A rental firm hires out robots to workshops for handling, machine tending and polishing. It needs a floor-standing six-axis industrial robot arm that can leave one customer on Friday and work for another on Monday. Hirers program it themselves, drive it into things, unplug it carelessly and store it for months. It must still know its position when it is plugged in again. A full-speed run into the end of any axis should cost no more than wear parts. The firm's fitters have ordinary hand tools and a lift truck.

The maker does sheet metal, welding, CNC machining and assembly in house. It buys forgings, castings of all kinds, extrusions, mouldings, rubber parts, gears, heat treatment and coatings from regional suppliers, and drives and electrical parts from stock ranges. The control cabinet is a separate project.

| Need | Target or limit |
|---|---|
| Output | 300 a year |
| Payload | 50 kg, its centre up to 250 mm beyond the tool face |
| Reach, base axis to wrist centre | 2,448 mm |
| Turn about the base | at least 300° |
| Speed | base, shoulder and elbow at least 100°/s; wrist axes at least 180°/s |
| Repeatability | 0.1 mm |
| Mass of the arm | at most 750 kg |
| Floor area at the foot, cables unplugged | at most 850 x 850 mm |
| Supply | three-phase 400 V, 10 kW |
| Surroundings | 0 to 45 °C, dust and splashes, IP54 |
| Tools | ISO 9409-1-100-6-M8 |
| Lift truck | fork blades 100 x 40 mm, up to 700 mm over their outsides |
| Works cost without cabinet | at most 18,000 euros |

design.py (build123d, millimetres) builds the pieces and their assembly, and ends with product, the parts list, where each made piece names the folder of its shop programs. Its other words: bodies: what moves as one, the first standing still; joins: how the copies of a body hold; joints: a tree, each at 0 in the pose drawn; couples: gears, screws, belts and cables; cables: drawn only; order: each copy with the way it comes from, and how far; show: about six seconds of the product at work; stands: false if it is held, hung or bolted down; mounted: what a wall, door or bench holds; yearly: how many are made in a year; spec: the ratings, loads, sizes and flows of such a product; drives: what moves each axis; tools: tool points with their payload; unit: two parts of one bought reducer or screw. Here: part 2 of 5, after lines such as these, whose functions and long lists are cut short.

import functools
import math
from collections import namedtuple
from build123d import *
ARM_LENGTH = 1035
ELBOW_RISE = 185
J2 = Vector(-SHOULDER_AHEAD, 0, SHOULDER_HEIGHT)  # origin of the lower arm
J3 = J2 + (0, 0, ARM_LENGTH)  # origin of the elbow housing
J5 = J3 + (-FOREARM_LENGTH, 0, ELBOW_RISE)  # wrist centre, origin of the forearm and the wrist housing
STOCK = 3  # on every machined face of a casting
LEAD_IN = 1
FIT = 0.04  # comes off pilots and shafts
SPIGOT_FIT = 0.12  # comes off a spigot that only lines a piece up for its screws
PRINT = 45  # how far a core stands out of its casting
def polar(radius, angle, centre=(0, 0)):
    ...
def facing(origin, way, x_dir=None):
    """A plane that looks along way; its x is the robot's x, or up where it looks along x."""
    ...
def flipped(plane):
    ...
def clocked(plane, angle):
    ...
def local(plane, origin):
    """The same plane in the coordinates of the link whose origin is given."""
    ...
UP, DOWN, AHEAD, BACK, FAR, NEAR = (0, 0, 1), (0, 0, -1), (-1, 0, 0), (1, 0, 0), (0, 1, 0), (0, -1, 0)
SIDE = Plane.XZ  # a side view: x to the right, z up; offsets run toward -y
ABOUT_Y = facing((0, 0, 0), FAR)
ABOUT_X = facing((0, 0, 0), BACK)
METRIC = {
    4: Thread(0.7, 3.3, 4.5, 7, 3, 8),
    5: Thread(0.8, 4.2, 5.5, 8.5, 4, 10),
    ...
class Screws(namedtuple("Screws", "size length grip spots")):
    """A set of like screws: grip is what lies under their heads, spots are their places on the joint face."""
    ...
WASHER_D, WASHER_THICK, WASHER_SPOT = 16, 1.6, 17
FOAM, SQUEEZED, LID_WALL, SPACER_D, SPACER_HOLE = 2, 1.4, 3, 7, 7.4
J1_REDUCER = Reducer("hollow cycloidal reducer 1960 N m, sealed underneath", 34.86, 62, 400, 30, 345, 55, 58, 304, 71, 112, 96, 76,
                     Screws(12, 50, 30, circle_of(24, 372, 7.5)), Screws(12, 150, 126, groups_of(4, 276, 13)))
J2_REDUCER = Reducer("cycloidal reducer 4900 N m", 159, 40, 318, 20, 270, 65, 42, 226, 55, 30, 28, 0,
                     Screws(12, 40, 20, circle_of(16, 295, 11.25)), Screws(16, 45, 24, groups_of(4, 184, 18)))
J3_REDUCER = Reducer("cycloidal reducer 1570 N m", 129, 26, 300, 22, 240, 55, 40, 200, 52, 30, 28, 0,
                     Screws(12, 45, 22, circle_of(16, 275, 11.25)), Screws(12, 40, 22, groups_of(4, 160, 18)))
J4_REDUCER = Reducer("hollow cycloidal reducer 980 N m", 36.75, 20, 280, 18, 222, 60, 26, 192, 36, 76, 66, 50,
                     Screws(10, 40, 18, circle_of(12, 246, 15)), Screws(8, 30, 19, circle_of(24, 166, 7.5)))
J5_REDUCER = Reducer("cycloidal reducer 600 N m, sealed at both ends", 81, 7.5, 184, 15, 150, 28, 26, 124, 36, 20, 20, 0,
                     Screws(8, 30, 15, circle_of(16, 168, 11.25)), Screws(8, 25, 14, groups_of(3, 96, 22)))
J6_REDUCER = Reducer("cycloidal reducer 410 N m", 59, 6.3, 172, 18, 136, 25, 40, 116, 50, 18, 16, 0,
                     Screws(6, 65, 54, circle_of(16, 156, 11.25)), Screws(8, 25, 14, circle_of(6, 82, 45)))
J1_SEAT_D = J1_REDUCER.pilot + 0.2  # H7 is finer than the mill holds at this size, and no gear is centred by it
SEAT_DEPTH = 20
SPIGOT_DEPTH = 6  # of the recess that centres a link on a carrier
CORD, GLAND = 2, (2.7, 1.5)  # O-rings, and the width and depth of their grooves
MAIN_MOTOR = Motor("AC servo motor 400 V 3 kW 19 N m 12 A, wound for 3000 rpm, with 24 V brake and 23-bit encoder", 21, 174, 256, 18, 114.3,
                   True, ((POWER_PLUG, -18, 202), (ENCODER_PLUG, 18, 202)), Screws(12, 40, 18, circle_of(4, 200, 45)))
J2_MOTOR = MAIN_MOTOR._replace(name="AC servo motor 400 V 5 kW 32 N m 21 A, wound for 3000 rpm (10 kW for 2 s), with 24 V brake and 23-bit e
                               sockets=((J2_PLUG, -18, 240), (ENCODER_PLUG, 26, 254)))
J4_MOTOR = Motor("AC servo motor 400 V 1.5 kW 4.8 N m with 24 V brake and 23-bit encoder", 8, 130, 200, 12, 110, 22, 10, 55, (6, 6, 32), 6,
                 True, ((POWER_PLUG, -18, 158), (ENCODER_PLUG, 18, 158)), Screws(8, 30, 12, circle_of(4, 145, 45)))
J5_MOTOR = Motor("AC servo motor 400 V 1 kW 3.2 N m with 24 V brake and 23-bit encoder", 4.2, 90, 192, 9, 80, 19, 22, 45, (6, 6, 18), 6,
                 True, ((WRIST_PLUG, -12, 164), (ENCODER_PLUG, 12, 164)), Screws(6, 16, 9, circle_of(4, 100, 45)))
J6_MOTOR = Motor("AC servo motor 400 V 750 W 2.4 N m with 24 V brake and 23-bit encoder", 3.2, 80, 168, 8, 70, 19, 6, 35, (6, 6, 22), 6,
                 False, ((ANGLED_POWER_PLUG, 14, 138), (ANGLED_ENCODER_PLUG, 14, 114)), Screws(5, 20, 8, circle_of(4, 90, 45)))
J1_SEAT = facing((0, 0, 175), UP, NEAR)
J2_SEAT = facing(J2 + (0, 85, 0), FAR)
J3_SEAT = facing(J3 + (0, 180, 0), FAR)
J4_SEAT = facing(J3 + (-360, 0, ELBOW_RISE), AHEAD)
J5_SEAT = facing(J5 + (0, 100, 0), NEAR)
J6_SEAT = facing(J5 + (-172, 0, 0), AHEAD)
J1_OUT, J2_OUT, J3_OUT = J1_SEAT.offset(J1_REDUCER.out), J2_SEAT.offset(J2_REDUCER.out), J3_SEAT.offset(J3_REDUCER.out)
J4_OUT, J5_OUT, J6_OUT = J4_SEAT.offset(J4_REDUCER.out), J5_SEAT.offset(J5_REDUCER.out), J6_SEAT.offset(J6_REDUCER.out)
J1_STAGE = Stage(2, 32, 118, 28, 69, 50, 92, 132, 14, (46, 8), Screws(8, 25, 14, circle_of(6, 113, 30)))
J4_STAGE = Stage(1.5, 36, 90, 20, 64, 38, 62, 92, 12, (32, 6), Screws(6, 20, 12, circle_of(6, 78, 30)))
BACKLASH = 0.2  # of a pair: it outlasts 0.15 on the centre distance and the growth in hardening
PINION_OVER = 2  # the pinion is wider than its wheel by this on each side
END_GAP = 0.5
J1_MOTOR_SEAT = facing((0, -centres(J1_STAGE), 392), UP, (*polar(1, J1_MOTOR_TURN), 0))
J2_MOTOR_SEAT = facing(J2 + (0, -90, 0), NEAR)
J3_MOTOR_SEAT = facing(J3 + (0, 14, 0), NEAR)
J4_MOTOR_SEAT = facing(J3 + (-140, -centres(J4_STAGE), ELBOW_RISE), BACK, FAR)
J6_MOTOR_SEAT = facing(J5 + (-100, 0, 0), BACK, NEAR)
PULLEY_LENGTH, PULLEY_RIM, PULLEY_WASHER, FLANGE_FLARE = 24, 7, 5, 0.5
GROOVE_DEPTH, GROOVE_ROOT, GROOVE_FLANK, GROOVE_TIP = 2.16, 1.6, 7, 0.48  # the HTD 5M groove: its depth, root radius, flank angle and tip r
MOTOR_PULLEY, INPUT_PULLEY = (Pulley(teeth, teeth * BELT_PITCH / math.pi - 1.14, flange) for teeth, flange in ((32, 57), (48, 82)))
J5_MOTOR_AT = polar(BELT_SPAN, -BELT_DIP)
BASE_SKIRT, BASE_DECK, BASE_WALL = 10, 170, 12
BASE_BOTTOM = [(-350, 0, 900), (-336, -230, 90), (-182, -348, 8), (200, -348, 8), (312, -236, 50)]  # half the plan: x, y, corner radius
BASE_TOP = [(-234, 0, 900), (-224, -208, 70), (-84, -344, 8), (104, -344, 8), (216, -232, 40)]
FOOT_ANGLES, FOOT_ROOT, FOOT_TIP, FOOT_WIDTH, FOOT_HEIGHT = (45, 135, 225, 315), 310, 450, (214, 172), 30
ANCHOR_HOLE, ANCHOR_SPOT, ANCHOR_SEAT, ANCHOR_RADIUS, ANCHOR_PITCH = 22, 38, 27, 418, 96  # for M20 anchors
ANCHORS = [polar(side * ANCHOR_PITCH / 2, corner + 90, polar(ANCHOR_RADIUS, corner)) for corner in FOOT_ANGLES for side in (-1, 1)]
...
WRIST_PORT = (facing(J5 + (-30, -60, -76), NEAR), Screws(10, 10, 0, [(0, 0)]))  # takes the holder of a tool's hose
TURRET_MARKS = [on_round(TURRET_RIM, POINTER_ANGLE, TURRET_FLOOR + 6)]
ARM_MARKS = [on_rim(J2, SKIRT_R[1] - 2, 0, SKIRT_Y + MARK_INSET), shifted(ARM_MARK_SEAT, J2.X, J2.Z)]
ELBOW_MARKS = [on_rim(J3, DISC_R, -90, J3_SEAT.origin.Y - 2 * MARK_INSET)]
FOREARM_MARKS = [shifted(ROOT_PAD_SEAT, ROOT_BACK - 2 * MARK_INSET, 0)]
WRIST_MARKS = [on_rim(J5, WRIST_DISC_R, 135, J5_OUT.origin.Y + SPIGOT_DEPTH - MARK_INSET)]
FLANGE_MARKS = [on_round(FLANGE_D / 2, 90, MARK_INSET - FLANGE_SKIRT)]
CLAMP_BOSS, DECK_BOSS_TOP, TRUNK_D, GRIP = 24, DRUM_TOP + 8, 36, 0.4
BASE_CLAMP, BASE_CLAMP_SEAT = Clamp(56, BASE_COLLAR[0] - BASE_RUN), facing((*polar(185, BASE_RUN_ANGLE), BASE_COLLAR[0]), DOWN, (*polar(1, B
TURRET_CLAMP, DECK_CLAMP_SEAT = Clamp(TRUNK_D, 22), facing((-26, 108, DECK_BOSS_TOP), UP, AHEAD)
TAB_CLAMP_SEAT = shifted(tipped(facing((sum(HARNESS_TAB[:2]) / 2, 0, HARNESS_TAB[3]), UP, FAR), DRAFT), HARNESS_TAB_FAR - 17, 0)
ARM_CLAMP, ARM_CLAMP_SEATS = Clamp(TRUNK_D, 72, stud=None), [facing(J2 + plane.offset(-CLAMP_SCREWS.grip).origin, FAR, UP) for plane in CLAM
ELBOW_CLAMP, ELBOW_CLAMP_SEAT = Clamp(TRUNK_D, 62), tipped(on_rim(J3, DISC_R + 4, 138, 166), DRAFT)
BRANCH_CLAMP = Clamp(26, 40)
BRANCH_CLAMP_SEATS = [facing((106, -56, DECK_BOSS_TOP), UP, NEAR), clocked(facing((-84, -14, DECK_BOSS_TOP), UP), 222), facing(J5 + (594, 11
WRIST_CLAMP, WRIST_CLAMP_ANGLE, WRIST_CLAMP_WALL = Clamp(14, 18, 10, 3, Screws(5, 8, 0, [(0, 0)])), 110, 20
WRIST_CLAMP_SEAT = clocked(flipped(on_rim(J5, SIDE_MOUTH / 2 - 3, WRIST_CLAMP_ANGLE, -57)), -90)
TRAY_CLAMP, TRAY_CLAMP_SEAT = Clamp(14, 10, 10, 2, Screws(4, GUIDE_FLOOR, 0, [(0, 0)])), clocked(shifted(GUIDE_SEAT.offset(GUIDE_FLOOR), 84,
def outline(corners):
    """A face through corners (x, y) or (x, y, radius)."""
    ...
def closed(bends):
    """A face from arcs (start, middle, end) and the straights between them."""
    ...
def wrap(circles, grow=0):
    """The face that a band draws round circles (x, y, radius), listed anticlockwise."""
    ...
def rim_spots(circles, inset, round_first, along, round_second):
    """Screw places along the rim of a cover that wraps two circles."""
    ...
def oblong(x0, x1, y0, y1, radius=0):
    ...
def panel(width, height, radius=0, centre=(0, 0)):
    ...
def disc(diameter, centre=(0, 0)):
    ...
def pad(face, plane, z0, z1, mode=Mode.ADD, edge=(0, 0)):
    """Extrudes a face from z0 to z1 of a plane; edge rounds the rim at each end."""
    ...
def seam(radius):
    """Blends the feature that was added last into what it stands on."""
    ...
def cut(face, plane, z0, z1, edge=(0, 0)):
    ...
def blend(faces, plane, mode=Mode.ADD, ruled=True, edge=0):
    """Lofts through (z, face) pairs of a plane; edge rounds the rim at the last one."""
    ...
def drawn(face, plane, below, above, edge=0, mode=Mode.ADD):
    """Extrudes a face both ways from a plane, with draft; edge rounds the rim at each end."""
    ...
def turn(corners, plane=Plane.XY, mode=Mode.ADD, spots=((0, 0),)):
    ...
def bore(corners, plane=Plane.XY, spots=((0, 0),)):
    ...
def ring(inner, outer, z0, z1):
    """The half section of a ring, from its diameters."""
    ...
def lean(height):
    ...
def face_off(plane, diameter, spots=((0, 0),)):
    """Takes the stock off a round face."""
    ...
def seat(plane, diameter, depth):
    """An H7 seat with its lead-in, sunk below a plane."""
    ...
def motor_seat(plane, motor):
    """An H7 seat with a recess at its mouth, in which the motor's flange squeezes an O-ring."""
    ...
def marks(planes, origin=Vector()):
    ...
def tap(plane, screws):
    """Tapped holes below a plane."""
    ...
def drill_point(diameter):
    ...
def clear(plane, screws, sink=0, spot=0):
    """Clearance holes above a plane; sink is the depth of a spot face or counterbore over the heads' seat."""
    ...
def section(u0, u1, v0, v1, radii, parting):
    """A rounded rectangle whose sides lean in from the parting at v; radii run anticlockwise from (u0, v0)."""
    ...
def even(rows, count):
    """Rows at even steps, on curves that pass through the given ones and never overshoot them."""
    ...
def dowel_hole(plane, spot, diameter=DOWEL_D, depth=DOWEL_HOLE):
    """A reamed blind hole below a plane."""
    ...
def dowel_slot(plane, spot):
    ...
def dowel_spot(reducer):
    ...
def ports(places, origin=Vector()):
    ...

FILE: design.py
def deep_ports(places):
    """Ports that are tapped blind, with a narrower way on into the grease."""
    core, way = (PORT - PORT_PITCH) / 2, GREASE_WAY / 2
    for plane, depth in places:
        bore([(0, 2), (PORT / 2, 2), (PORT / 2, -PORT_TAPPED), (core, -PORT_TAPPED), (core, -PORT_DRILLED), (way, -PORT_DRILLED - drill_point(2 * (core - way))),
              (way, -depth), (0, -depth - drill_point(GREASE_WAY))], plane)


def holes(diameter, spots):
    """Round holes in the sketch that is being drawn."""
    with Locations(*spots):
        Circle(diameter / 2, mode=Mode.SUBTRACT)


def mirrored(spots):
    """The same places, seen from the other side of their plane."""
    return [(x, -y) for x, y in spots]


def gear(module, teeth):
    """The outline of a 20 degree spur gear with a tooth on +x."""
    pitch = module * teeth / 2
    base, tip, root = pitch * math.cos(math.radians(20)), pitch + module, pitch - 1.25 * module
    roll = lambda r: math.degrees(math.tan(a := math.acos(min(base / r, 1))) - a)
    half = lambda r: math.degrees((math.pi * module - BACKLASH) / (4 * pitch)) + roll(pitch) - roll(r)
    foot = max(base, root + 0.01)
    flanks = []
    for k in range(teeth):
        for side in (-1, 1):
            at = lambda r: polar(r, 360 * k / teeth + side * half(r))
            flank = [(at(root), None, at(root))] * (base > root) + [(at(foot), at((foot + tip) / 2), at(tip))]
            flanks += flank if side < 0 else [bend[::-1] for bend in flank[::-1]]
    return closed(flanks)


def keyway(motor):
    """The keyway of a hub, on +x."""
    return oblong(0, keyway_top(motor), -motor.key[0] / 2, motor.key[0] / 2)


def keyway_top(motor):
    return motor.shaft / 2 + {6: 2.8, 10: 3.3}[motor.key[0]]


BELT_COVER_SCREWS = Screws(5, 12, BELT_COVER_THICK, mirrored(rim_spots(BELT_BOX, BELT_BOX_RIM / 2, 4, 3, 3)))
LID_SCREWS = Screws(4, 8, GUIDE_LID, rim_spots(GUIDE, GUIDE_WALL / 2, 3, 1, 2))


# ================================================================ cast links: the skin, the cores, then the machining
def base_plan(half, inset=0):
    return outline([(x - math.copysign(inset, x), y + inset * bool(y), r) for x, y, r in half] + [(x - math.copysign(inset, x), -y - inset, r) for x, y, r in half[:0:-1]])


@functools.cache
def base_skin():
    with BuildPart() as skin:
        blend([(BASE_SKIRT, base_plan(BASE_BOTTOM)), (BASE_DECK, base_plan(BASE_TOP))], Plane.XY, edge=5)
        root, tip = FOOT_WIDTH[0] / 2, FOOT_WIDTH[1] / 2
        foot = lambda inset: outline([(FOOT_ROOT + inset, inset - root, 6), (FOOT_TIP - inset, inset - tip, 34), (FOOT_TIP - inset, tip - inset, 34), (FOOT_ROOT + inset, root - inset, 6)])
        for corner in FOOT_ANGLES:
            blend([(-STOCK, foot(0.4)), (BASE_SKIRT, foot(0)), (FOOT_HEIGHT, foot(1))], clocked(Plane.XY, corner), edge=5)
            seam(5)
        box = lambda inset: oblong(BOX_FRONT + inset, BOX_BACK + STOCK + 2 - inset, -BOX_WIDTH / 2 + inset, BOX_WIDTH / 2 - inset, 3)
        blend([(BASE_SKIRT, box(-2)), (BOX_TOP + STOCK, box(2))], Plane.XY)
        seam(8)
        turn([(0, BASE_DECK - 5), (J1_REDUCER.flange / 2 + 3, BASE_DECK - 5), (J1_REDUCER.flange / 2 + 2, J1_SEAT.origin.Z + STOCK), (0, J1_SEAT.origin.Z + STOCK)])
        seam(4)
    return skin.part


def tunnel(side, width, height, radius, shift=(0, 0), mode=Mode.ADD):
    """A fork tunnel, or the wall round it; its mouth widens toward the front."""
    across = lambda flare: panel(width + flare, height, radius, (side * (TUNNEL_Y + shift[0] - flare / 2), TUNNEL_Z + shift[1]))
    blend([(TUNNEL_FRONT, across(TUNNEL_FLARE)), (TUNNEL_THROAT, across(0)), (TUNNEL_BACK, across(0))], Plane.YZ, mode)


@functools.cache
def base_cores():
    ceiling, seat_r, (under, collar) = BASE_DECK - BASE_WALL - 2, J1_REDUCER.pilot / 2 - STOCK, BASE_COLLAR
    with BuildPart() as room:
        blend([(BASE_SKIRT, base_plan(BASE_BOTTOM, BASE_WALL + 3)), (BASE_DECK, base_plan(BASE_TOP, BASE_WALL + 3))], Plane.XY)
        cut(panel(900, 900), Plane.XY, ceiling, BASE_DECK + 1)
        pad(base_plan(BASE_BOTTOM, BASE_WALL + 3), Plane.XY, -PRINT, BASE_SKIRT)
        for side in (-1, 1):
            tunnel(side, TUNNEL_SIZE[0] + 120, TUNNEL_SIZE[1] + 70, 22, (50, 25), Mode.SUBTRACT)
        for corner in FOOT_ANGLES:
            cut(oblong(FOOT_ROOT - 6, FOOT_TIP - 10, -130, 130, 10), clocked(Plane.XY, corner), -STOCK - 4, FOOT_HEIGHT - 6)
        bore([(0, under), (collar, under, 6), (collar + 12, ceiling + 1), (0, ceiling + 1)])
        turn(ring(0, 2 * seat_r, 100, J1_SEAT.origin.Z + PRINT))
        pad(panel(*PANEL_OPENING, 18), PANEL_SEAT, BOX_FRONT + 18 - BOX_BACK, PRINT)
        pad(oblong(4 - PANEL_OPENING[0] / 2, PANEL_OPENING[0] / 2 - 4, 0, 42, 10), PANEL_SEAT, BOX_FRONT + 2 - BOX_BACK, BOX_FRONT + 40 - BOX_BACK)
        cut(panel(*STOP_BOSS[:2], 10), SLIDE_SEAT, -STOP_BOSS[2], 0, edge=(4, 0))
        earth_boss(BASE_EARTH_SEAT, 8)
    with BuildPart() as tunnels:
        for side in (-1, 1):
            tunnel(side, *TUNNEL_SIZE, 14)
    return [room.part, *tunnels.solids()]


def earth_boss(plane, foot):
    """Its hollow in a core."""
    bore(ring(0, EARTH_BOSS, -foot, STOCK), plane)


def earth_seat(plane):
    face_off(plane, EARTH_BOSS + 2)
    tap(plane, EARTH_SCREW)


def make_base():
    with BuildPart() as base:
        add(base_skin())
        add(base_cores(), mode=Mode.SUBTRACT)
        cut(panel(900, 900), Plane.XY, -STOCK - 1, 0)
        face_off(J1_SEAT, J1_REDUCER.flange + 12)
        seat(J1_SEAT, J1_SEAT_D, SEAT_DEPTH)
        tap(J1_SEAT, J1_REDUCER.case_screws)
        bore([(0, -1), (ANCHOR_HOLE / 2, -1), (ANCHOR_HOLE / 2, ANCHOR_SEAT), (ANCHOR_SPOT / 2, ANCHOR_SEAT), (ANCHOR_SPOT / 2, FOOT_HEIGHT + 8), (0, FOOT_HEIGHT + 8)], spots=ANCHORS)
        cut(oblong(BOX_FRONT - 1, 400, -200, 200), Plane.XY, BOX_TOP, BOX_TOP + STOCK + 1)
        cut(panel(BOX_WIDTH + 10, BOX_TOP), PANEL_SEAT, 0, 10)
        tap(PANEL_SEAT, PANEL_SCREWS)
        cut(panel(*SLIDE_WAY, STOP_CORNER), SLIDE_SEAT, 0, SLIDE_SUNK + 1)
        tap(KEEPER_SEAT, KEEPER_SCREWS)
        cut(oblong(*POINTER_SPOT), POINTER_SEAT, 0, POINTER_SUNK + 1)
        tap(POINTER_SEAT, POINTER_SCREWS)
        earth_seat(BASE_EARTH_SEAT)
        tap(BASE_CLAMP_SEAT, BASE_CLAMP.stud)
        ports(BASE_PORTS)
    return base.part


def flare(y_top, y_foot, z_top, z_foot):
    """What lies on the viewer's side of a wall that sweeps out toward its foot, seen along x."""
    return outline([(y_top, 800), (-300, 800), (-300, z_foot), (y_foot, z_foot), (y_top, z_top, 260)])


def pedestal(plane, motor, depth):
    blend([(z, panel(size, size, motor.frame / 10)) for z, size in ((-depth, motor.frame + 2 * lean(depth)), (STOCK, motor.frame))], plane)


def deck_bosses():
    return [(DECK_CLAMP_SEAT, TURRET_CLAMP), *((plane, BRANCH_CLAMP) for plane in BRANCH_CLAMP_SEATS[:2])]


def slope_off(wall=0):
    """Takes the far side of the drum, or of its core, down to the slope."""
    step = SLOPE_STEP - wall
    cut(outline([(step, -wall, 6 + wall), (TURRET_RIM, -wall), (TURRET_RIM, 70), (step - lean(70 + wall), 70)]), DRUM_SLOPE, -10, TURRET_RIM)
    seam(4)


def stop_bracket(k, near):
    with BuildPart() as bracket:
        drawn(outline(J2_BRACKETS[k]), SIDE, J2_STOP_Y + J2_BUMPER[0] / 2 - 2, near)
        cut(panel(300, 300), J2_STOPS[k], 0, 60)
    add(bracket.part)


@functools.cache
def turret_skin():
    """Parted on y = 0, through the J1 axis and the horn."""
    with BuildPart() as upright:
        drawn(wrap([(J2.X, J2.Z, RING_R), *UPRIGHT_FOOT]), SIDE, UPRIGHT_FAR, 140)
        cut(flare(*UPRIGHT_FLARE), Plane.YZ, -500, 0)
        near = [f for f in upright.faces() if f.normal_at().Y < -0.7]
        fillet([e for f in near for e in f.edges() if abs((e @ 0).X - (e @ 1).X) < 150 or e.geom_type != GeomType.LINE], 11)
        drawn(outline(HUB_ROOM), J2_SEAT.offset(STOCK + 70), 70, 0, mode=Mode.SUBTRACT)
        drawn(oblong(-400, UPRIGHT_STEP[0], 200, UPRIGHT_STEP[1], 8), SIDE.offset(-UPRIGHT_FAR - 1), 0, UPRIGHT_FAR + 1 - J2_SEAT.origin.Y - STOCK, mode=Mode.SUBTRACT)
        with BuildPart(mode=Mode.SUBTRACT):
            drawn(wrap([(J2.X, J2.Z, DISH_R), *DISH_FOOT], lean(100 + RING_NEAR)), SIDE.offset(100), 100 + DISH_FLOOR, 0)
            pad(flare(*DISH_FLARE), Plane.YZ, -500, 0, Mode.INTERSECT)
        cut(outline(UPRIGHT_RECESS), SIDE, -RECESS_Y[1], -RECESS_Y[0])
    with BuildPart() as band:
        drawn(disc(2 * (RING_R + RING_BAND), (J2.X, J2.Z)), SIDE, RING_BAND_Y[1], -RING_BAND_Y[0], 2)
        cut(wrap([(J2.X, J2.Z, RING_R), *UPRIGHT_FOOT], -6), SIDE, -50, 50)
    with BuildPart() as fin:
        drawn(oblong(*FIN_X, 300, 600), SIDE, 0, 170)
        pad(outline(FIN), Plane.YZ, -200, -100, Mode.INTERSECT)
        fillet([e for f in fin.faces().sort_by(SortBy.AREA)[-2:] for e in f.edges()], 3)
    with BuildPart() as skin:
        add(upright.part)
        pad(wrap([(0, 0, TURRET_RIM), *TURRET_NOSE]), Plane.XY, TURRET_FLOOR - STOCK, TURRET_RIM_TOP, edge=(0, 6))
        turn([(0, TURRET_RIM_TOP - 5), (DRUM_R + 12, TURRET_RIM_TOP - 5), (DRUM_R + 12, TURRET_RIM_TOP + 2), (DRUM_R + 2, TURRET_RIM_TOP + 8, 10), (DRUM_R, DRUM_TOP, 12), (0, DRUM_TOP)])
        seam(5)
        slope_off()
        pedestal(J2_MOTOR_SEAT, J2_MOTOR, 100)
        seam(10)
        drawn(panel(J1_PEDESTAL + 2 * lean(100), J1_PEDESTAL + 2 * lean(100), 12), J1_MOTOR_SEAT.offset(-100), 0, 100 + STOCK)
        seam(3)
        turn([(0, -100), (J1_BOSS_R + lean(100), -100), (J1_BOSS_R, STOCK), (0, STOCK)], J1_MOTOR_SEAT, spots=MAIN_MOTOR.screws.spots)
        pad(panel(J1_PLINTH, J1_PLINTH, 26), J1_MOTOR_SEAT, -J1_PLINTH_DEPTH[1], -J1_PLINTH_DEPTH[0], edge=(8, 6))
        plinth_face = Plane(J1_MOTOR_SEAT.location * facing((0, -J1_PLINTH / 2, 4 - sum(J1_PLINTH_DEPTH) / 2), NEAR).location)
        pad(panel(*PLINTH_PAD[:2], 7, (-24, 0)), plinth_face, -3, PLINTH_PAD[2], edge=(0, 1.5))
        pad(wrap(DECK), Plane.XY, DRUM_TOP - 5, DECK_SEAT.origin.Z + STOCK)
        seam(3)
        for plane, _ in deck_bosses():
            turn([(0, -10), (CLAMP_BOSS / 2 + 2, -10), (CLAMP_BOSS / 2, 0, 2), (0, 0)], plane)
        sweep_at = lambda front, middle, back: closed([((front, 20), None, (front, 20)), ((front, -8), middle, (-150, back)), ((-150, 20), None, (-150, 20))])
        blend([(z, sweep_at(*row)) for z, *row in SWEEP_ROWS], Plane.XY, ruled=False)
        add(fin.part)
        # horn with the eye for a balancer or a sling
        pad(wrap(HORN), SIDE, -HORN_HALF, HORN_HALF, edge=(12, 12))
        seam(10)
        drawn(disc(LUG_D, LUG_AT), SIDE, LUG_HALF, LUG_HALF, 4)
        seam(8)
        stop_bracket(0, 8)
        seam(5)
        # the rear stop and the side tab meet their walls without a blend
        stop_bracket(1, 0)
        way = J2_STOP_RADIUS - LUG_WAY  # room for the lug, beside the rear bumper
        cut(outline([(-44, 0), (56, 0), (56, way + lean(100)), (-44, way, 4)]), J2_STOPS[1], 0, 70, edge=(3, 0))
        drawn(oblong(*SIDE_TAB, 4), SIDE, 0, SIDE_TAB_NEAR)
        add(band.part)
        # tab for the harness, and the pad for the rating plate
        drawn(oblong(*HARNESS_TAB, 6), SIDE, HARNESS_TAB_FAR, 0)
        seam(6)
        blend([(z, panel(RATING_PLATE[0] + 2 * grow, RATING_PLATE[1] + 2 * grow + 24, grow, (0, 12))) for z, grow in ((-10, 12), (0, 2))], RATING_SEAT)
    return skin.part


@functools.cache
def turret_cores():
    ceiling, inner = DRUM_TOP - DRUM_WALL - 2, J1_STAGE.module * (J1_STAGE.wheel + 2) / 2 + 4
    with BuildPart() as drum:
        turn([(0, TURRET_FLOOR - PRINT), (inner, TURRET_FLOOR - PRINT), (inner, 284, 4), (156, 284, 6), (166, 264, 6), (DRUM_R - DRUM_WALL, 264, 8), (DRUM_R - DRUM_WALL, ceiling, 8),
              (J1_REDUCER.tube / 2 - STOCK, ceiling), (J1_REDUCER.tube / 2 - STOCK, DRUM_TOP + PRINT), (0, DRUM_TOP + PRINT)])
        slope_off(DRUM_WALL)
        turn([(0, -104), (MAIN_MOTOR.pilot / 2 - STOCK, -104, 8), (MAIN_MOTOR.pilot / 2 - STOCK, PRINT), (0, PRINT)], J1_MOTOR_SEAT)
        pad(oblong(*SUMP), clocked(Plane.XY, SUMP_ANGLE), SUMP_FLOOR, TURRET_RIM_TOP + 10)
    with BuildPart() as shoulder:
        cavity, neck, floor = J2_REDUCER.pilot / 2 - STOCK, J2_MOTOR.pilot / 2 - STOCK, DISH_FLOOR + 14 - J2_SEAT.origin.Y
        face = J2_MOTOR_SEAT.origin.Y - J2_SEAT.origin.Y
        turn([(0, PRINT), (cavity, PRINT), (cavity, -34), (cavity + 12, -42, 6), (cavity + 12, floor, 8), (72, floor, 8), (72, face + 36, 8), (neck, face + 26), (neck, face - PRINT), (0, face - PRINT)], J2_SEAT)
    with BuildPart() as pocket:
        pad(outline(UPRIGHT_POCKET), SIDE, -UPRIGHT_FAR - PRINT, 30)
        cut(flare(*POCKET_FLARE), Plane.YZ, -500, 0)
    return [drum.part, shoulder.part, pocket.part]


def make_turret():
    with BuildPart() as turret:
        add(turret_skin())
        add(turret_cores(), mode=Mode.SUBTRACT)
        under = flipped(J1_OUT)
        cut(panel(900, 900), Plane.XY, TURRET_FLOOR - STOCK - 1, TURRET_FLOOR)
        seat(under.offset(SPIGOT_DEPTH), J1_REDUCER.carrier, SPIGOT_DEPTH)
        tap(under, J1_REDUCER.out_screws)
        dowel_slot(under, dowel_spot(J1_REDUCER))
        cut(panel(*STOP_FOOT, STOP_CORNER), DOG_SEAT, 0, STOP_SUNK + 1)
        tap(DOG_SEAT, STOP_SCREWS)
        cut(panel(J1_PLINTH, J1_PLINTH), J1_MOTOR_SEAT, 0, STOCK + 1)
        motor_seat(J1_MOTOR_SEAT, MAIN_MOTOR)
        tap(J1_MOTOR_SEAT, MAIN_MOTOR.screws)
        cut(wrap(DECK, 1), DECK_SEAT, 0, STOCK + 1)
        seat(DECK_SEAT, J1_REDUCER.tube, J1_TUBE_SEAT)
        tap(DECK_SEAT, J1_TUBE_SCREWS)
        tap(MAST_SEAT, MAST_SCREWS)
        face_off(J2_SEAT, 2 * RING_R + 12)
        seat(J2_SEAT, J2_REDUCER.pilot, SEAT_DEPTH)
        tap(J2_SEAT, J2_REDUCER.case_screws)
        face_off(J2_MOTOR_SEAT, 250)
        motor_seat(J2_MOTOR_SEAT, J2_MOTOR)
        tap(J2_MOTOR_SEAT, J2_MOTOR.screws)
        cut(disc(LUG_BORE, LUG_AT), SIDE, -LUG_HALF - 1, LUG_HALF + 1)
        for stop in J2_STOPS:
            tap(stop, BUMPER_SCREWS)
        for plane, clamp in [*deck_bosses(), (TAB_CLAMP_SEAT, TURRET_CLAMP)]:
            tap(plane, clamp.stud)
        ports([TURRET_VENT, *TURRET_PORTS])
        marks(TURRET_MARKS)
    return turret.part


TOP_AXIS = facing((0, 0, ARM_LENGTH), FAR)


def arm_loft(rows, parting=None):
    blend([(z, section(-half, half, near, far, (r_near, r_near, r_far, r_far), parting or (near + far) / 2)) for z, half, near, far, r_near, r_far in even(rows, 18)], Plane.XY, ruled=False)


def hub(radius, near, far, near_edge, far_edge):
    return [(0, near), (radius - lean(ARM_PARTING - near), near, near_edge), (radius, ARM_PARTING), (radius - lean(far - ARM_PARTING), far, far_edge),
            (HUB_COVER_D / 2 + 5, far), (HUB_COVER_D / 2 + 2, far + 3 + STOCK), (0, far + 3 + STOCK)]

@functools.cache
def arm_skin():
    low_face, top_face = (out.origin.Y - SPIGOT_DEPTH for out in (J2_OUT, J3_OUT))
    with BuildPart() as shank:
        arm_loft(ARM_ROWS, ARM_PARTING)
        # room for the elbow housing, over a ledge and round the reducer
        blend([(-ARM_BLOCK, oblong(-200, 200, ARM_LEDGE + 4, 1100)), (-100, oblong(-200, 200, ARM_LEDGE - 2, 1100))], SIDE, Mode.SUBTRACT)
        notch = lambda draft: outline([*((x, z - draft, *radius) for x, z, *radius in ARM_NOTCH), (200, 1100), (-200, 1100)])
        blend([(-top_face - 6, notch(0)), (-ARM_BLOCK + 5, notch(3))], SIDE, Mode.SUBTRACT)
        with BuildPart(mode=Mode.SUBTRACT):
            extrude(SIDE.offset(-ARM_BLOCK - BLOCK_POCKET_DEPTH) * outline(BLOCK_POCKET), amount=BLOCK_POCKET_DEPTH + 5, dir=NEAR, taper=-3)
        bore([(0, 100), (SKIRT_R[1] + 3, 100), (SKIRT_R[1] - 4, 180), (0, 180)], ABOUT_Y)
    with BuildPart() as skin:
        add(shank.part)
        # the hubs run into the shank without a blend
        turn(hub(LOW_HUB_R, *LOW_HUB_Y, 10, 35), ABOUT_Y)
        turn(hub(TOP_HUB_R, top_face + 4, TOP_HUB_FAR, 6, 26), TOP_AXIS)
        turn([(0, low_face - STOCK), (J2_REDUCER.carrier / 2 + 12, low_face - STOCK), (J2_REDUCER.carrier / 2 + 14, low_face + 4), (SKIRT_R[0] - 1, low_face + 4, 4), (SKIRT_R[0], SKIRT_Y),
              (SKIRT_R[1] - 2, SKIRT_Y, 2), (SKIRT_R[1], 175), (0, 175)], ABOUT_Y)
        turn([(0, top_face - STOCK), (J3_REDUCER.carrier / 2 + 12, top_face - STOCK), (J3_REDUCER.carrier / 2 + 14, top_face + 10), (0, top_face + 10)], TOP_AXIS)
        # lug that meets the J2 stops, with its cheek and rib
        blend([(-y, disc(d, centre)) for y, d, centre in LUG_CHEEK], SIDE, edge=20)
        seam(12)
        blend([(-y, oblong(-half, half, low, high, 6)) for y, half, low, high in STOP_LUG], SIDE, edge=4)
        seam(8)
        blend([(-y, oblong(-half, half, low, high, 5)) for y, half, low, high in LUG_RIB], SIDE)
        for plane in LUG_SEATS:
            cut(oblong(-60, J2_BUMPER[0] / 2 + 4, 0, 50, 3), Plane(plane.origin - J2, x_dir=plane.x_dir, z_dir=-plane.y_dir), -J2_BUMPER[1], J2_BUMPER[1])
        for plane in CLAMP_PADS:
            blend([(z, panel(CLAMP_PAD[0] + 2 * grow, CLAMP_PAD[1] + 2 * grow, 19 + grow)) for z, grow in ((-16, 3), (0, 0))], plane)
            seam(4)
        turn([(0, -8), (ARM_MARK_BOSS / 2 + 2, -8), (ARM_MARK_BOSS / 2, 0, 2), (0, 0)], ARM_MARK_SEAT)
        drawn(oblong(*FRONT_PAD, 5), SIDE.offset(-ARM_PARTING), FRONT_PAD_HALF, FRONT_PAD_HALF, 3)
    return skin.part


def hub_room(radius, floor, far):
    mouth = HUB_MOUTH / 2
    return [(0, floor - 2 * PRINT), (HUB_HOLE / 2, floor - 2 * PRINT), (HUB_HOLE / 2, floor), (radius - 16, floor, 10), (radius - 13, far - 13, 18), (mouth, far - 13), (mouth, far + PRINT), (0, far + PRINT)]


@functools.cache
def arm_cores():
    with BuildPart() as room:
        arm_loft(ARM_ROOM)
        turn(hub_room(LOW_HUB_R, J2_OUT.origin.Y + J2_REDUCER.out_screws.grip + 2, LOW_HUB_Y[1]), ABOUT_Y)
        turn(hub_room(TOP_HUB_R, J3_OUT.origin.Y + J3_REDUCER.out_screws.grip + 2, TOP_HUB_FAR), TOP_AXIS)
        # under the ledge, and behind the block over it
        blend([(690, oblong(-108, 108, 160, 250, 14)), (745, oblong(-112, 112, 156, 250, 14)), (ARM_LEDGE - 14, oblong(-116, 116, 141, 250, 14))], Plane.XY, edge=6)
        pad(outline([(-110, 770), (58, 770), (58, 812, 8), (40, 862, 8), (-40, 862, 8), (-58, 824, 8), (-110, 824, 8)]), SIDE, -262, -ARM_BLOCK - 13, edge=(0, 5))
        pad(outline([(30, 780), (114, 780), (118, 890, 8), (84, 884, 8), (30, 836)]), SIDE, -258, -ARM_BLOCK - 27, edge=(0, 5))
        # in the lug and its cheek
        blend([(-195, oblong(-76, 76, 188, 208, 9)), (-104, oblong(-46, 46, 190, 206, 7))], SIDE)
        blend([(-200, disc(88, (62, 240))), (-106, disc(46, (76, 222)))], SIDE, edge=10)
        pad(panel(*ARM_SLOT[:2], 14, (0, ARM_SLOT[2])), SIDE, -200, -138 + PRINT)
        # seats of the lower harness clamp and of the earth lug
        cut(panel(CLAMP_FOOT[1] + 8, CLAMP_FOOT[0] + 8, 6), local(ARM_CLAMP_SEATS[0], J2), -12, 0)
        earth_boss(local(ARM_EARTH_SEAT, J2), 8)
    return [room.part]


def make_lower_arm():
    with BuildPart() as arm:
        add(arm_skin())
        add(arm_cores(), mode=Mode.SUBTRACT)
        for out, reducer, cover in ((J2_OUT, J2_REDUCER, LOW_COVER_SEAT), (J3_OUT, J3_REDUCER, TOP_COVER_SEAT)):
            out, cover = local(out, J2), local(cover, J2)
            face_off(flipped(out).offset(SPIGOT_DEPTH), reducer.carrier + 32)
            seat(flipped(out).offset(SPIGOT_DEPTH), reducer.carrier, SPIGOT_DEPTH)
            clear(out, reducer.out_screws, 4)
            dowel_slot(flipped(out), dowel_spot(reducer))
            face_off(cover, HUB_COVER_D + 20)
            tap(cover, HUB_COVER_SCREWS)
        for plane in CLAMP_PADS:
            clear(plane.offset(-CLAMP_SCREWS.grip), CLAMP_SCREWS)
        for plane in LUG_SEATS:
            tap(local(plane, J2), BUMPER_SCREWS)
        earth_seat(local(ARM_EARTH_SEAT, J2))
        marks(ARM_MARKS, J2)
    return arm.part


BARREL_AXIS = facing((0, 0, ELBOW_RISE), BACK)


def leaning(x0, x1, y0, y1, radius):
    """An oblong that narrows toward +y."""
    draft = 2 * lean(y1 - y0)
    return outline([(x0 - draft / 2, y0, radius), (x1 + draft / 2, y0, radius), (x1 - draft / 2, y1, radius), (x0 + draft / 2, y1, radius)])


@functools.cache
def elbow_skin():
    """Parted on y = 0, through the J4 axis."""
    front, face, j4_motor = J4_SEAT.origin.X - J3.X - STOCK, J3_SEAT.origin.Y + STOCK, local(J4_MOTOR_SEAT, J3)
    with BuildPart() as skin:
        turn([(0, front), (BARREL_R, front), (BARREL_R, front + 26), (BARREL_R - 3, front + 32), (BARREL_R - 5, BARREL_BACK, BARREL_DOME), (0, BARREL_BACK)], BARREL_AXIS)
        blend([(z, leaning(*row)) for z, *row in GUSSET_ROWS], Plane.XY, ruled=False)
        seam(20)
        turn([(0, DISC_NEAR), (DISC_R + lean(face - DISC_NEAR), DISC_NEAR, 9), (DISC_R, face), (0, face)], ABOUT_Y)
        seam(6)
        pedestal(local(J3_MOTOR_SEAT, J3), MAIN_MOTOR, 95)
        half, wider = J4_MOTOR.frame / 2, J4_MOTOR.frame / 2 + lean(J4_MOTOR.frame)
        pad(outline([(x, y, J4_MOTOR.frame / 10) for x, y in ((-half, -half), (half, -wider), (half, wider), (-half, half))]), j4_motor, -110, STOCK)
        seam(3)
        turn([(0, -38), (SEAL_BOSS_R + 2, -38), (SEAL_BOSS_R, STOCK), (0, STOCK)], local(J4_SEAL_SEAT, J3))
        turn([(0, -8), (PORT_BOSS[0] / 2 + 1, -8), (PORT_BOSS[0] / 2, 0, 2), (0, 0)], local(ELBOW_PORTS[1][0], J3))
        # pads for the harness clamp and for a tool's brackets and valves
        pad(outline([(-56, -CLAMP_BOSS / 2 - 2), (12, -CLAMP_BOSS / 2, 6), (12, CLAMP_BOSS / 2, 6), (-56, CLAMP_BOSS / 2 + 2)]), local(ELBOW_CLAMP_SEAT, J3), -10, 0)
        drawn(oblong(*MARK_PAD, 8), SIDE.offset(100), 0, -MARK_PAD_Y - 100, 4)
        seam(2)
        drawn(oblong(*VALVE_PAD, 4), SIDE, VALVE_PAD_HALF, VALVE_PAD_HALF, 2)
        seam(5)
    return skin.part


@functools.cache
def elbow_cores():
    front = J4_SEAT.origin.X - J3.X
    with BuildPart() as barrel:
        cavity, back = J4_REDUCER.pilot / 2 - STOCK, BARREL_BACK - 13
        turn([(0, front - PRINT), (cavity, front - PRINT), (cavity, front + 38), (128, front + 48, 8), (126, back, 58), (J4_SEAL[1] / 2 - STOCK, back), (J4_SEAL[1] / 2 - STOCK, back + 38 + PRINT), (0, back + 38 + PRINT)], BARREL_AXIS)
        turn([(0, -100), (44, -100, 8), (44, -16), (J4_MOTOR.pilot / 2 - STOCK, -10), (J4_MOTOR.pilot / 2 - STOCK, PRINT), (0, PRINT)], local(J4_MOTOR_SEAT, J3))
    with BuildPart() as shoulder:
        cavity, neck, floor = J3_REDUCER.pilot / 2 - STOCK, MAIN_MOTOR.pilot / 2 - STOCK, DISC_NEAR + 14 - J3_SEAT.origin.Y
        face = J3_MOTOR_SEAT.origin.Y - J3_SEAT.origin.Y
        turn([(0, PRINT), (cavity, PRINT), (cavity, -38), (cavity + 20, -44, 5), (cavity + 20, floor, 8), (72, floor, 8), (72, face + 38, 8), (neck, face + 28), (neck, face - PRINT), (0, face - PRINT)], local(J3_SEAT, J3))
    with BuildPart() as gusset:  # its hollow joins the grease room of J3
        blend([(z, oblong(*row)) for z, *row in GUSSET_ROOM], Plane.XY, ruled=False)
        bore(ring(0, 2 * BARREL_R - 4, front, BARREL_BACK + 40), BARREL_AXIS)
        bore(ring(0, 2 * DISC_R - 8, 134, 200), ABOUT_Y)
    return [barrel.part, shoulder.part + gusset.part]


def make_elbow_housing():
    with BuildPart() as elbow:
        add(elbow_skin())
        add(elbow_cores(), mode=Mode.SUBTRACT)
        for plane, reducer, across in ((J3_SEAT, J3_REDUCER, 2 * DISC_R), (J4_SEAT, J4_REDUCER, 2 * BARREL_R)):
            plane = local(plane, J3)
            face_off(plane, across + 12)
            seat(plane, reducer.pilot, SEAT_DEPTH)
            tap(plane, reducer.case_screws)
        for plane, motor in ((J3_MOTOR_SEAT, MAIN_MOTOR), (J4_MOTOR_SEAT, J4_MOTOR)):
            plane = local(plane, J3)
            cut(panel(motor.frame + 8, motor.frame + 8, motor.frame / 10), plane, 0, STOCK + 1)
            motor_seat(plane, motor)
            tap(plane, motor.screws)
        face_off(local(J4_SEAL_SEAT, J3), 2 * SEAL_BOSS_R + 4)
        seat(local(J4_SEAL_SEAT, J3), J4_SEAL[1], J4_SEAL[2])
        ports(ELBOW_PORTS, J3)
        tap(local(ELBOW_CLAMP_SEAT, J3), ELBOW_CLAMP.stud)
        tap(SIDE.offset(-MARK_PAD_Y), MARK_PAD_SCREWS)
        tap(local(PEDESTAL_SIDE, J3), PEDESTAL_SCREWS)
        marks(ELBOW_MARKS, J3)
    return elbow.part


def forearm_loft(rows):
    blend([(x, section(near, far, -half, half, (r_near, r_far, r_far, r_near), 0)) for x, half, near, far, r_near, r_far in even(rows, 9)], Plane.YZ, ruled=False)


ROOT_SEAT = flipped(J4_OUT).offset(SPIGOT_DEPTH)
PLATE_PAD = (PLATE_SIZE[0] + PLATE_SLOT + 4, PLATE_SIZE[1] + 4)
COVER_PAD = (WALL_COVER[0] - 4, J5_MOTOR_AT[0] - PLATE_PAD[0] / 2 + 20, WALL_COVER[2] - 3, WALL_COVER[3] + 3)
FOREARM_CLAMP_SEAT = local(BRANCH_CLAMP_SEATS[2], J5)


@functools.cache
def forearm_skin():
    cover = BELT_COVER_SEAT.origin.Y + STOCK
    with BuildPart() as scoop:
        forearm_loft(FOREARM_ROWS)
        rim = lambda x: RIM_AT_WRIST - x * math.tan(math.radians(RIM_SLOPE))
        cut(outline([(-20, rim(-20)), (ROOT_FRONT, rim(ROOT_FRONT), 30), (ROOT_FRONT, -200), (-20, -200)]), Plane.XY, -200, 200)
    with BuildPart() as skin:
        add(scoop.part)
        turn([(0, ROOT_FRONT + 2), (ROOT_R - 14, ROOT_FRONT + 2), (ROOT_R - 1, ROOT_FRONT + 18, 14), (ROOT_R, ROOT_BACK), (0, ROOT_BACK)], ABOUT_X)
        turn([(0, J5_SEAT.origin.Y - STOCK), (NOSE_R, J5_SEAT.origin.Y - STOCK, 3), (NOSE_R, NOSE_FAR, 8), (0, NOSE_FAR)], ABOUT_Y)
        pad(wrap(BELT_BOX), SIDE, -cover, -100)
        seam(12)
        pad(oblong(ROOT_FRONT + 12, ROOT_BACK - 3, -ROOT_PAD / 2, ROOT_PAD / 2, 5), SIDE, 100, ROOT_R + 6, edge=(0, 3))
    return skin.part


@functools.cache
def forearm_cores():
    wall, spigot = WALL_SEAT.origin.Y - STOCK, ROOT_SEAT.origin.X - J5.X
    with BuildPart() as room:
        forearm_loft(FOREARM_ROOM)
        cut(disc(2 * NOSE_R - 4), SIDE, -200, -J5_SEAT.origin.Y + STOCK)
        cut(panel(*PLATE_PAD, 10, J5_MOTOR_AT), SIDE, -140, -wall)
        cut(disc(POST_D + 6, GUIDE_END), SIDE, -140, -wall)
        cut(oblong(*COVER_PAD, 16), SIDE, -140, -wall)
        bore([(0, -16), (CLAMP_BOSS / 2 + 2, -16), (CLAMP_BOSS / 2, 0, 2), (0, 0)], FOREARM_CLAMP_SEAT)
        earth_boss(local(FOREARM_EARTH_SEAT, J5), 16)
        turn([(0, 670), (ROOT_HOLE / 2, 670), (ROOT_HOLE / 2, spigot + STOCK), (J4_REDUCER.carrier / 2 + 10, spigot + STOCK), (J4_REDUCER.carrier / 2 + 13, spigot - 3),
              (ROOT_SKIRT, spigot - 3, 2), (ROOT_SKIRT, ROOT_BACK + PRINT), (0, ROOT_BACK + PRINT)], ABOUT_X)
        pad(wrap(BELT_BOX, -BELT_BOX_RIM), SIDE, -BELT_COVER_SEAT.origin.Y - PRINT, -BELT_FLOOR, edge=(0, 4))
        pad(disc(J5_REDUCER.pilot - 2 * STOCK), SIDE, -BELT_FLOOR - 6, -60)
        pad(disc(BELT_WAY, J5_MOTOR_AT), SIDE, -BELT_FLOOR - 6, -60)
        pad(oblong(*WALL_WINDOW, 16), SIDE, -BELT_FLOOR - 6, -60)
    return [room.part]


def make_forearm():
    with BuildPart() as forearm:
        add(forearm_skin())
        add(forearm_cores(), mode=Mode.SUBTRACT)
        root, out = local(ROOT_SEAT, J5), local(J4_OUT, J5)
        face_off(root, J4_REDUCER.carrier + 26)
        seat(root, J4_REDUCER.carrier, SPIGOT_DEPTH)
        clear(out, J4_REDUCER.out_screws)
        face_off(out.offset(J4_REDUCER.out_screws.grip), ROOT_BACK_FACE)
        dowel_slot(flipped(out), dowel_spot(J4_REDUCER))
        nose, wall, cover = local(J5_SEAT, J5), local(WALL_SEAT, J5), local(BELT_COVER_SEAT, J5)
        face_off(nose, 2 * NOSE_R + 2)
        seat(nose, J5_REDUCER.pilot, SEAT_DEPTH)
        tap(nose, J5_REDUCER.case_screws)
        cut(panel(*PLATE_PAD, 16, J5_MOTOR_AT), wall, 0, 60)
        tap(wall, PLATE_SCREWS)
        face_off(wall, POST_D + 8, [GUIDE_END])
        clear(flipped(wall), POST_SCREWS._replace(spots=mirrored(POST_SPOTS)), 4)
        cut(oblong(*COVER_PAD, 16), wall, 0, 60)
        tap(wall, WALL_COVER_SCREWS)
        tap(wall, CLIP_SCREWS)
        tap(local(TENSION_SEAT, J5), TENSION_SCREWS)
        tap(FOREARM_CLAMP_SEAT, BRANCH_CLAMP.stud)
        earth_seat(local(FOREARM_EARTH_SEAT, J5))
        tap(local(ROOT_PAD_SEAT, J5), ROOT_PAD_SCREWS)
        cut(oblong(-200, 700, -200, 200), cover, 0, STOCK + 1)
        tap(cover, BELT_COVER_SCREWS)
        marks(FOREARM_MARKS, J5)
    return forearm.part


@functools.cache
def wrist_skin():
    """Parted on z = 0, through the J5 and J6 axes."""
    front, spigot = WRIST_SEAT.origin.X - J5.X - STOCK, J5_OUT.origin.Y + SPIGOT_DEPTH
    with BuildPart() as skin:  # collar, body and disc meet without blends
        turn([(0, front), (WRIST_R, front), (WRIST_R - 0.5, front + 23, 8), (65, front + 44), (56, front + 62), (0, front + 62)], ABOUT_X)
        blend([(x, section(near, far, -half, half, (radius,) * 4, 0)) for x, near, far, half, radius in WRIST_ROWS], Plane.YZ)
        turn([(0, WRIST_DISC_NEAR - 6), (WRIST_DISC_R - 2, WRIST_DISC_NEAR, 6), (WRIST_DISC_R, spigot + STOCK), (0, spigot + STOCK)], ABOUT_Y)
        cut(panel(200, 200), Plane.YZ, WRIST_BACK + STOCK, WRIST_DISC_R + 1)
        pad(wrap(SIDE_PLATE, -1), SIDE, 40, -WRIST_SIDE + STOCK)
        drawn(oblong(*WRIST_PAD, 8), Plane.XY.offset(46), 0, WRIST_PAD_TOP - 46, 4)
        blend([(z, wrap([(0, 0, radius), (0, 26, radius + 2)])) for z, radius in ((-26, 9), (-20, 11), (0, 11))], local(WRIST_PORT[0], J5))
    return skin.part


@functools.cache
def wrist_cores():
    front, floor = WRIST_SEAT.origin.X - J5.X, J5_OUT.origin.Y - J5_REDUCER.out_screws.grip - 2
    with BuildPart() as room:
        pad(oblong(*WRIST_ROOM, 12), Plane.YZ, -110, WRIST_BACK + PRINT)
        turn([(0, front - PRINT), (ADAPTER_PILOT / 2 - STOCK, front - PRINT), (ADAPTER_PILOT / 2 - STOCK, front + 24), (55, front + 40, 3), (0, front + 40)], ABOUT_X)
        turn([(0, WRIST_SIDE - PRINT), (SIDE_MOUTH / 2, WRIST_SIDE - PRINT), (SIDE_MOUTH / 2, floor), (WRIST_HOLE / 2, floor), (WRIST_HOLE / 2, floor + PRINT), (0, floor + PRINT)], ABOUT_Y)
        bore(ring(0, WRIST_CLAMP.wide + 4, -6, 0), local(WRIST_CLAMP_SEAT, J5))
    return [room.part]


def make_wrist_housing():
    with BuildPart() as wrist:
        add(wrist_skin())
        add(wrist_cores(), mode=Mode.SUBTRACT)
        out, front, side, back = (local(plane, J5) for plane in (J5_OUT, WRIST_SEAT, SIDE_SEAT, CAP_SEAT))
        face_off(flipped(out).offset(SPIGOT_DEPTH), 2 * WRIST_DISC_R + 4)
        seat(flipped(out).offset(SPIGOT_DEPTH), J5_REDUCER.carrier, SPIGOT_DEPTH)
        clear(out, J5_REDUCER.out_screws, 6, WASHER_SPOT)
        dowel_slot(flipped(out), dowel_spot(J5_REDUCER))
        face_off(front, 2 * WRIST_R + 4)
        seat(front, ADAPTER_PILOT, ADAPTER_SPIGOT + 2)
        tap(front, J6_REDUCER.case_screws)
        cut(oblong(-99, 90, -80, 80), side, 0, STOCK + 1)
        tap(side, SIDE_SCREWS)
        cut(panel(200, 200), back, 0, STOCK + 1)
        tap(back, CAP_SCREWS)
        tap(local(WRIST_PORT[0], J5), WRIST_PORT[1])
        tap(WRIST_PAD_SIDE, WRIST_PAD_SCREWS)
        bore(ring(0, WRIST_CLAMP.stud.size, -WRIST_CLAMP_WALL - 4, 0), local(WRIST_CLAMP_SEAT, J5))
        marks(WRIST_MARKS, J5)
    return wrist.part


# ================================================================ gears, tubes and pulleys
def pinion(stage, motor):
    """Teeth from z = 0, hub above them."""
    r, teeth = motor.shaft / 2, stage.width + 2 * PINION_OVER
    with BuildPart() as part:
        pad(gear(stage.module, stage.pinion), Plane.XY, 0, teeth)
        turn([(0, teeth), (stage.hub / 2, teeth), (stage.hub / 2, stage.length - LEAD_IN), (stage.hub / 2 - LEAD_IN, stage.length), (0, stage.length)])
        bore([(0, 0), (r, 0), (r, stage.length - LEAD_IN), (r + LEAD_IN, stage.length), (0, stage.length)])
        cut(keyway(motor), Plane.XY, 0, stage.length)
    return part.part


def make_j1_pinion():
    return pinion(J1_STAGE, MAIN_MOTOR)


def make_j4_pinion():
    return pinion(J4_STAGE, J4_MOTOR)


def wheel_dish(stage):
    return stage.module * (stage.wheel - 12)


def centre_gear(stage):
    """Dished on top for the screws' heads."""
    r = stage.pilot / 2
    with BuildPart() as part:
        pad(gear(stage.module, stage.wheel), Plane.XY, 0, stage.width)
        bore([(0, 0), (r + LEAD_IN, 0), (r, LEAD_IN), (r, stage.web), (wheel_dish(stage) / 2, stage.web, 0.8), (wheel_dish(stage) / 2, stage.width), (0, stage.width)])
        clear(Plane.XY, stage.screws)
    return part.part


def make_j1_centre_gear():
    return centre_gear(J1_STAGE)


def make_j4_centre_gear():
    return centre_gear(J4_STAGE)


def cable_tube(outside, wall, flange, screws, below, above, rings):
    """The flange bears on z = 0; the tube reaches below it, and may stand out above."""
    inner, outer, top = outside / 2 - wall, (outside - FIT) / 2, max(above, flange[1])
    head = [(outer, flange[1]), (outer, top)] if above else []
    with BuildPart() as tube:
        turn([(inner + LEAD_IN, -below), (outer - LEAD_IN, -below), (outer, -below + 2 * LEAD_IN), (outer, 0), (flange[0] / 2, 0), (flange[0] / 2, flange[1]), *head,
              (inner + LEAD_IN, top), (inner, top - LEAD_IN), (inner, -below + LEAD_IN)])
        for depth in rings:
            bore(ring(2 * (outer - GLAND[1]), outside, -depth - GLAND[0] / 2, -depth + GLAND[0] / 2))
        clear(Plane.XY, screws)
    return tube.part


def make_j1_cable_tube():
    return cable_tube(J1_REDUCER.tube, J1_TUBE_WALL, J1_TUBE_FLANGE, J1_TUBE_SCREWS, J1_TUBE_LENGTH, 0, J1_TUBE_RINGS)


def make_j4_cable_tube():
    return cable_tube(J4_REDUCER.tube, J4_TUBE_WALL, J4_TUBE_FLANGE, J4_TUBE_SCREWS, J4_TUBE_BEHIND, J4_TUBE_AHEAD, J4_TUBE_RINGS)


def pulley_teeth(size):
    """The outline of an HTD 5M pulley, with a groove on +x."""
    root, run = size.d / 2 - GROOVE_DEPTH + GROOVE_ROOT, 2
    groove = wrap([(root, 0, GROOVE_ROOT), (root + run, 0, GROOVE_ROOT + run * math.sin(math.radians(GROOVE_FLANK)))])
    with BuildSketch() as teeth:
        Circle(size.d / 2)
        with PolarLocations(0, size.teeth):
            add(groove, mode=Mode.SUBTRACT)
        fillet([v for v in teeth.vertices() if math.hypot(v.X, v.Y) > size.d / 2 - 0.01], GROOVE_TIP)
    return teeth.face()


def pulley(size):
    """Its flared flange lies at z = 0; the end washer is the other flange."""
    r, rim = J5_MOTOR.shaft / 2, size.flange / 2
    with BuildPart() as part:
        turn([(0, 0), (rim, 0), (rim, PULLEY_RIM - FLANGE_FLARE), (size.d / 2 + FLANGE_FLARE, PULLEY_RIM), (0, PULLEY_RIM)])
        pad(pulley_teeth(size), Plane.XY, PULLEY_RIM, PULLEY_LENGTH)
        bore([(0, 0), (r + LEAD_IN, 0), (r, LEAD_IN), (r, PULLEY_LENGTH), (0, PULLEY_LENGTH)])
        cut(keyway(J5_MOTOR), Plane.XY, 0, PULLEY_LENGTH)
    return part.part


def make_pulley():
    return pulley(MOTOR_PULLEY)


def make_input_pulley():
    return pulley(INPUT_PULLEY)


def washer_profile(motor, hub_length, diameter, thick, flat=0):
    """From the spigot's end out to the rim; z = 0 bears on the hub. Beyond the diameter flat, a belt's flange flares."""
    spigot, end = (motor.shaft - SPIGOT_FIT) / 2, motor.reach - motor.collar - hub_length + END_GAP
    face = [(flat / 2 + FLANGE_FLARE, 0), (diameter / 2, FLANGE_FLARE)] if flat else [(diameter / 2, 0)]
    return [(spigot, end), (spigot, 0), *face, (diameter / 2, thick)]


J1_WASHER, J4_WASHER = ((motor, stage.length, *stage.washer) for motor, stage in ((MAIN_MOTOR, J1_STAGE), (J4_MOTOR, J4_STAGE)))
MOTOR_PULLEY_WASHER, INPUT_PULLEY_WASHER = ((J5_MOTOR, PULLEY_LENGTH, size.flange, PULLEY_WASHER, size.d) for size in (MOTOR_PULLEY, INPUT_PULLEY))


def end_washer(motor, *sizes):
    profile, hole = washer_profile(motor, *sizes), METRIC[motor.tap].clear / 2
    with BuildPart() as washer:
        turn([(hole, profile[0][1]), *profile, (hole, profile[-1][1])])
    return washer.part


def make_j1_end_washer():
    return end_washer(*J1_WASHER)


def make_j4_end_washer():
    return end_washer(*J4_WASHER)


def make_pulley_washer():
    return end_washer(*MOTOR_PULLEY_WASHER)


def make_input_pulley_washer():
    return end_washer(*INPUT_PULLEY_WASHER)

def make_tension_block():
    with BuildPart() as block:
        pad(panel(*TENSION_BLOCK[:2]), Plane.XY, 0, TENSION_BLOCK[2])
        clear(Plane.XY, TENSION_SCREWS)
        bore(ring(0, JACK_SCREWS.size, -TENSION_BLOCK[0], 0), JACK_FACE, JACK_SCREWS.spots)
    return block.part


JACK_FACE = facing((TENSION_BLOCK[0] / 2, 0, JACK_HIGH), BACK, FAR)


# ================================================================ wrist pieces
ADAPTER_LENGTH = J6_MOTOR_SEAT.origin.X - J6_SEAT.origin.X
ADAPTER_CUP, ADAPTER_ROOM = 108, (J6_REDUCER.pilot - 10, J6_REDUCER.back + 4)


def make_j6_adapter():
    """Carries the J6 reducer on z = 0 and the motor at its other end."""
    seat_r, room_r, motor_r, spigot = J6_REDUCER.pilot / 2, ADAPTER_ROOM[0] / 2, J6_MOTOR.pilot / 2, (ADAPTER_PILOT - SPIGOT_FIT) / 2
    floor, shoulder, step, end = -ADAPTER_ROOM[1], -ADAPTER_THICK, -ADAPTER_THICK - ADAPTER_SPIGOT, -ADAPTER_LENGTH
    with BuildPart() as adapter:
        turn([(seat_r + LEAD_IN, 0), (WRIST_R, 0), (WRIST_R, shoulder), (spigot, shoulder), (spigot, step + LEAD_IN), (spigot - LEAD_IN, step), (ADAPTER_CUP / 2, step),
              (ADAPTER_CUP / 2, end), (motor_r, end), (motor_r, floor), (room_r, floor), (room_r, -SEAT_DEPTH), (seat_r, -SEAT_DEPTH), (seat_r, -LEAD_IN)])
        clear(Plane.XY.offset(shoulder), J6_REDUCER.case_screws._replace(grip=ADAPTER_THICK))
        motor_seat(flipped(Plane.XY.offset(end)), J6_MOTOR)
        tap(flipped(Plane.XY.offset(end)), J6_MOTOR.screws)
        deep_ports([ADAPTER_PORT])
    return adapter.part


def flange_reliefs():
    with BuildSketch() as reliefs:
        Circle(RELIEF_R[1])
        Circle(RELIEF_R[0], mode=Mode.SUBTRACT)
        with PolarLocations(RELIEF_R[0], 3, 60):
            Rectangle(RELIEF_R[1], RELIEF_WEB, mode=Mode.SUBTRACT)
        fillet(reliefs.vertices(), RELIEF_CORNER)
    return reliefs.faces()


def make_tool_flange():
    """Spigot, recess and holes to ISO 9409-1-100-6-M8; z = 0 lies on the J6 carrier."""
    r, skirt, recess, floor = FLANGE_D / 2, J6_REDUCER.carrier / 2, FLANGE_RECESS[0] / 2, FLANGE_THICK - FLANGE_RECESS[1]
    face, spigot, shoulder = Plane.XY.offset(FLANGE_THICK), (FLANGE_SPIGOT[0] - FIT) / 2, FLANGE_THICK - FLANGE_SPIGOT[1]
    with BuildPart() as flange:
        turn([(FLANGE_BORE / 2, 0), (skirt, 0), (skirt, LEAD_IN - FLANGE_SKIRT), (skirt + LEAD_IN, -FLANGE_SKIRT), (r - LEAD_IN, -FLANGE_SKIRT), (r, LEAD_IN - FLANGE_SKIRT), (r, shoulder - LEAD_IN), (r - LEAD_IN, shoulder),
              (spigot, shoulder), (spigot, FLANGE_THICK - LEAD_IN), (spigot - LEAD_IN, FLANGE_THICK),
              (recess + LEAD_IN, FLANGE_THICK), (recess, FLANGE_THICK - LEAD_IN), (recess, floor), (FLANGE_BORE / 2, floor)])
        clear(Plane.XY, J6_REDUCER.out_screws, FLANGE_THICK)
        for relief in flange_reliefs():
            cut(relief, face, -RELIEF_DEPTH, 0)
        tap(face, TOOL_SCREWS)
        dowel_hole(face, TOOL_DOWEL[2], *TOOL_DOWEL[:2])
        dowel_slot(flipped(Plane.XY), mirrored([dowel_spot(J6_REDUCER)])[0])
        marks(FLANGE_MARKS)
    return flange.part


def make_wrist_side_plate():
    with BuildPart() as plate:
        pad(wrap(SIDE_PLATE), Plane.XY, 0, SIDE_THICK)
        pad(disc(SIDE_HUB[0]), Plane.XY, SIDE_THICK, SIDE_HUB[1])
        seat(Plane.XY.offset(SIDE_HUB[1]), GUIDE_MOUTH, SIDE_HUB[1])
        clear(Plane.XY, SIDE_SCREWS)
    return plate.part


def drafted(size, radius, z0, z1, edge=0, centre=(0, 0)):
    """A rounded block that narrows upward, as a mould wants it."""
    with BuildPart() as block:
        blend([(z, panel(size[0] - 2 * lean(z), size[1] - 2 * lean(z), radius - lean(z), centre)) for z in (z0, z1)], Plane.XY, edge=edge)
    return block.part


def lid(outside, room, gasket, blend_radius):
    """A cup on a flange, which stands on z = 0 with a spacer under each screw."""
    width, height, radius, *centre = gasket.outside
    add(drafted((width, height), radius, 0, LID_WALL, 0, *centre))
    add(outside)
    seam(blend_radius)
    add(room, mode=Mode.SUBTRACT)
    turn(ring(0, SPACER_D, -SQUEEZED, 0), spots=gasket.screws.spots)
    clear(Plane.XY.offset(-SQUEEZED), gasket.screws)


def cap_room():
    return drafted([size - 2 * LID_WALL for size in CAP_SIZE], 14 - LID_WALL, 0, CAP_DEPTH - LID_WALL, 8 - LID_WALL)


def make_motor_cap():
    with BuildPart() as cap:
        lid(drafted(CAP_SIZE, 14, 0, CAP_DEPTH, 8), cap_room(), CAP_GASKET, 1.5)
    return cap.part


def hood_room():
    return drafted(HOOD_GASKET.window[:2], HOOD_GASKET.window[2], 0, HOOD_DEPTH - LID_WALL, 2)


def entry(grow=0):
    return panel(ENTRY_SIZE[0] + 2 * grow, ENTRY_SIZE[1] + 2 * grow, 5 + grow, ENTRY_AT)


def make_terminal_hood():
    with BuildPart() as hood:
        lid(drafted(HOOD_SIZE, HOOD_GASKET.window[2] + LID_WALL, 0, HOOD_DEPTH, 2 + LID_WALL), hood_room(), HOOD_GASKET, 1.5)
        cut(entry(), Plane.XY, HOOD_DEPTH - LID_WALL, HOOD_DEPTH)
    return hood.part


def cell_room(wall=0):
    """The room of the cells and a narrower one for their leads, or the outside of both."""
    (width, length, depth), (lead_width, lead_length) = CELL_ROOM, LEAD_ROOM
    with BuildPart() as room:
        add(drafted((width + 2 * wall, length + 2 * wall), 3 + wall, 0, depth + wall, 1 + wall))
        add(drafted((lead_width + 2 * wall, 2 * (lead_length + wall)), 3 + wall, 0, depth - 6 + wall, 1 + wall, (0, length / 2)))
    return room.part


def make_cell_box():
    """A lid that shuts two D cells and their plugs in against the panel."""
    with BuildPart() as box:
        lid(cell_room(CELL_WALL), cell_room(), CELL_GASKET, 1)
    return box.part


def foam_gasket(gasket):
    """Closed-cell EPDM, drawn as it is cut."""
    with BuildPart() as part:
        with BuildSketch():
            add(panel(*gasket.outside))
            add(panel(*gasket.window), mode=Mode.SUBTRACT)
            holes(SPACER_HOLE, gasket.screws.spots)
        extrude(amount=FOAM)
    return part.part


def make_cap_gasket():
    return foam_gasket(CAP_GASKET)


def make_hood_gasket():
    return foam_gasket(HOOD_GASKET)


def make_cell_gasket():
    return foam_gasket(CELL_GASKET)


def make_cable_guide():
    """A tray that leads the J6 cables from the post to the J5 axis."""
    with BuildPart() as tray:
        pad(wrap(GUIDE), Plane.XY, 0, GUIDE_DEPTH)
        cut(wrap(GUIDE, -GUIDE_WALL), Plane.XY, GUIDE_FLOOR, GUIDE_DEPTH)
        cut(disc(GUIDE_MOUTH), Plane.XY, 0, GUIDE_FLOOR)
        cut(disc(POST_BORE, GUIDE_END), Plane.XY, 0, GUIDE_FLOOR)
        clear(Plane.XY, GUIDE_SCREWS)
        tap(Plane.XY.offset(GUIDE_DEPTH), LID_SCREWS)
        tap(TRAY_CLAMP_PLACE, TRAY_CLAMP.stud)
    return tray.part


TRAY_CLAMP_PLACE = Plane(GUIDE_SEAT.location.inverse() * TRAY_CLAMP_SEAT.location)
LINER_SEAT_R, LINER_NOSE_R = (GUIDE_MOUTH + LINER_PRESS) / 2, (GUIDE_MOUTH - LINER_PLAY) / 2
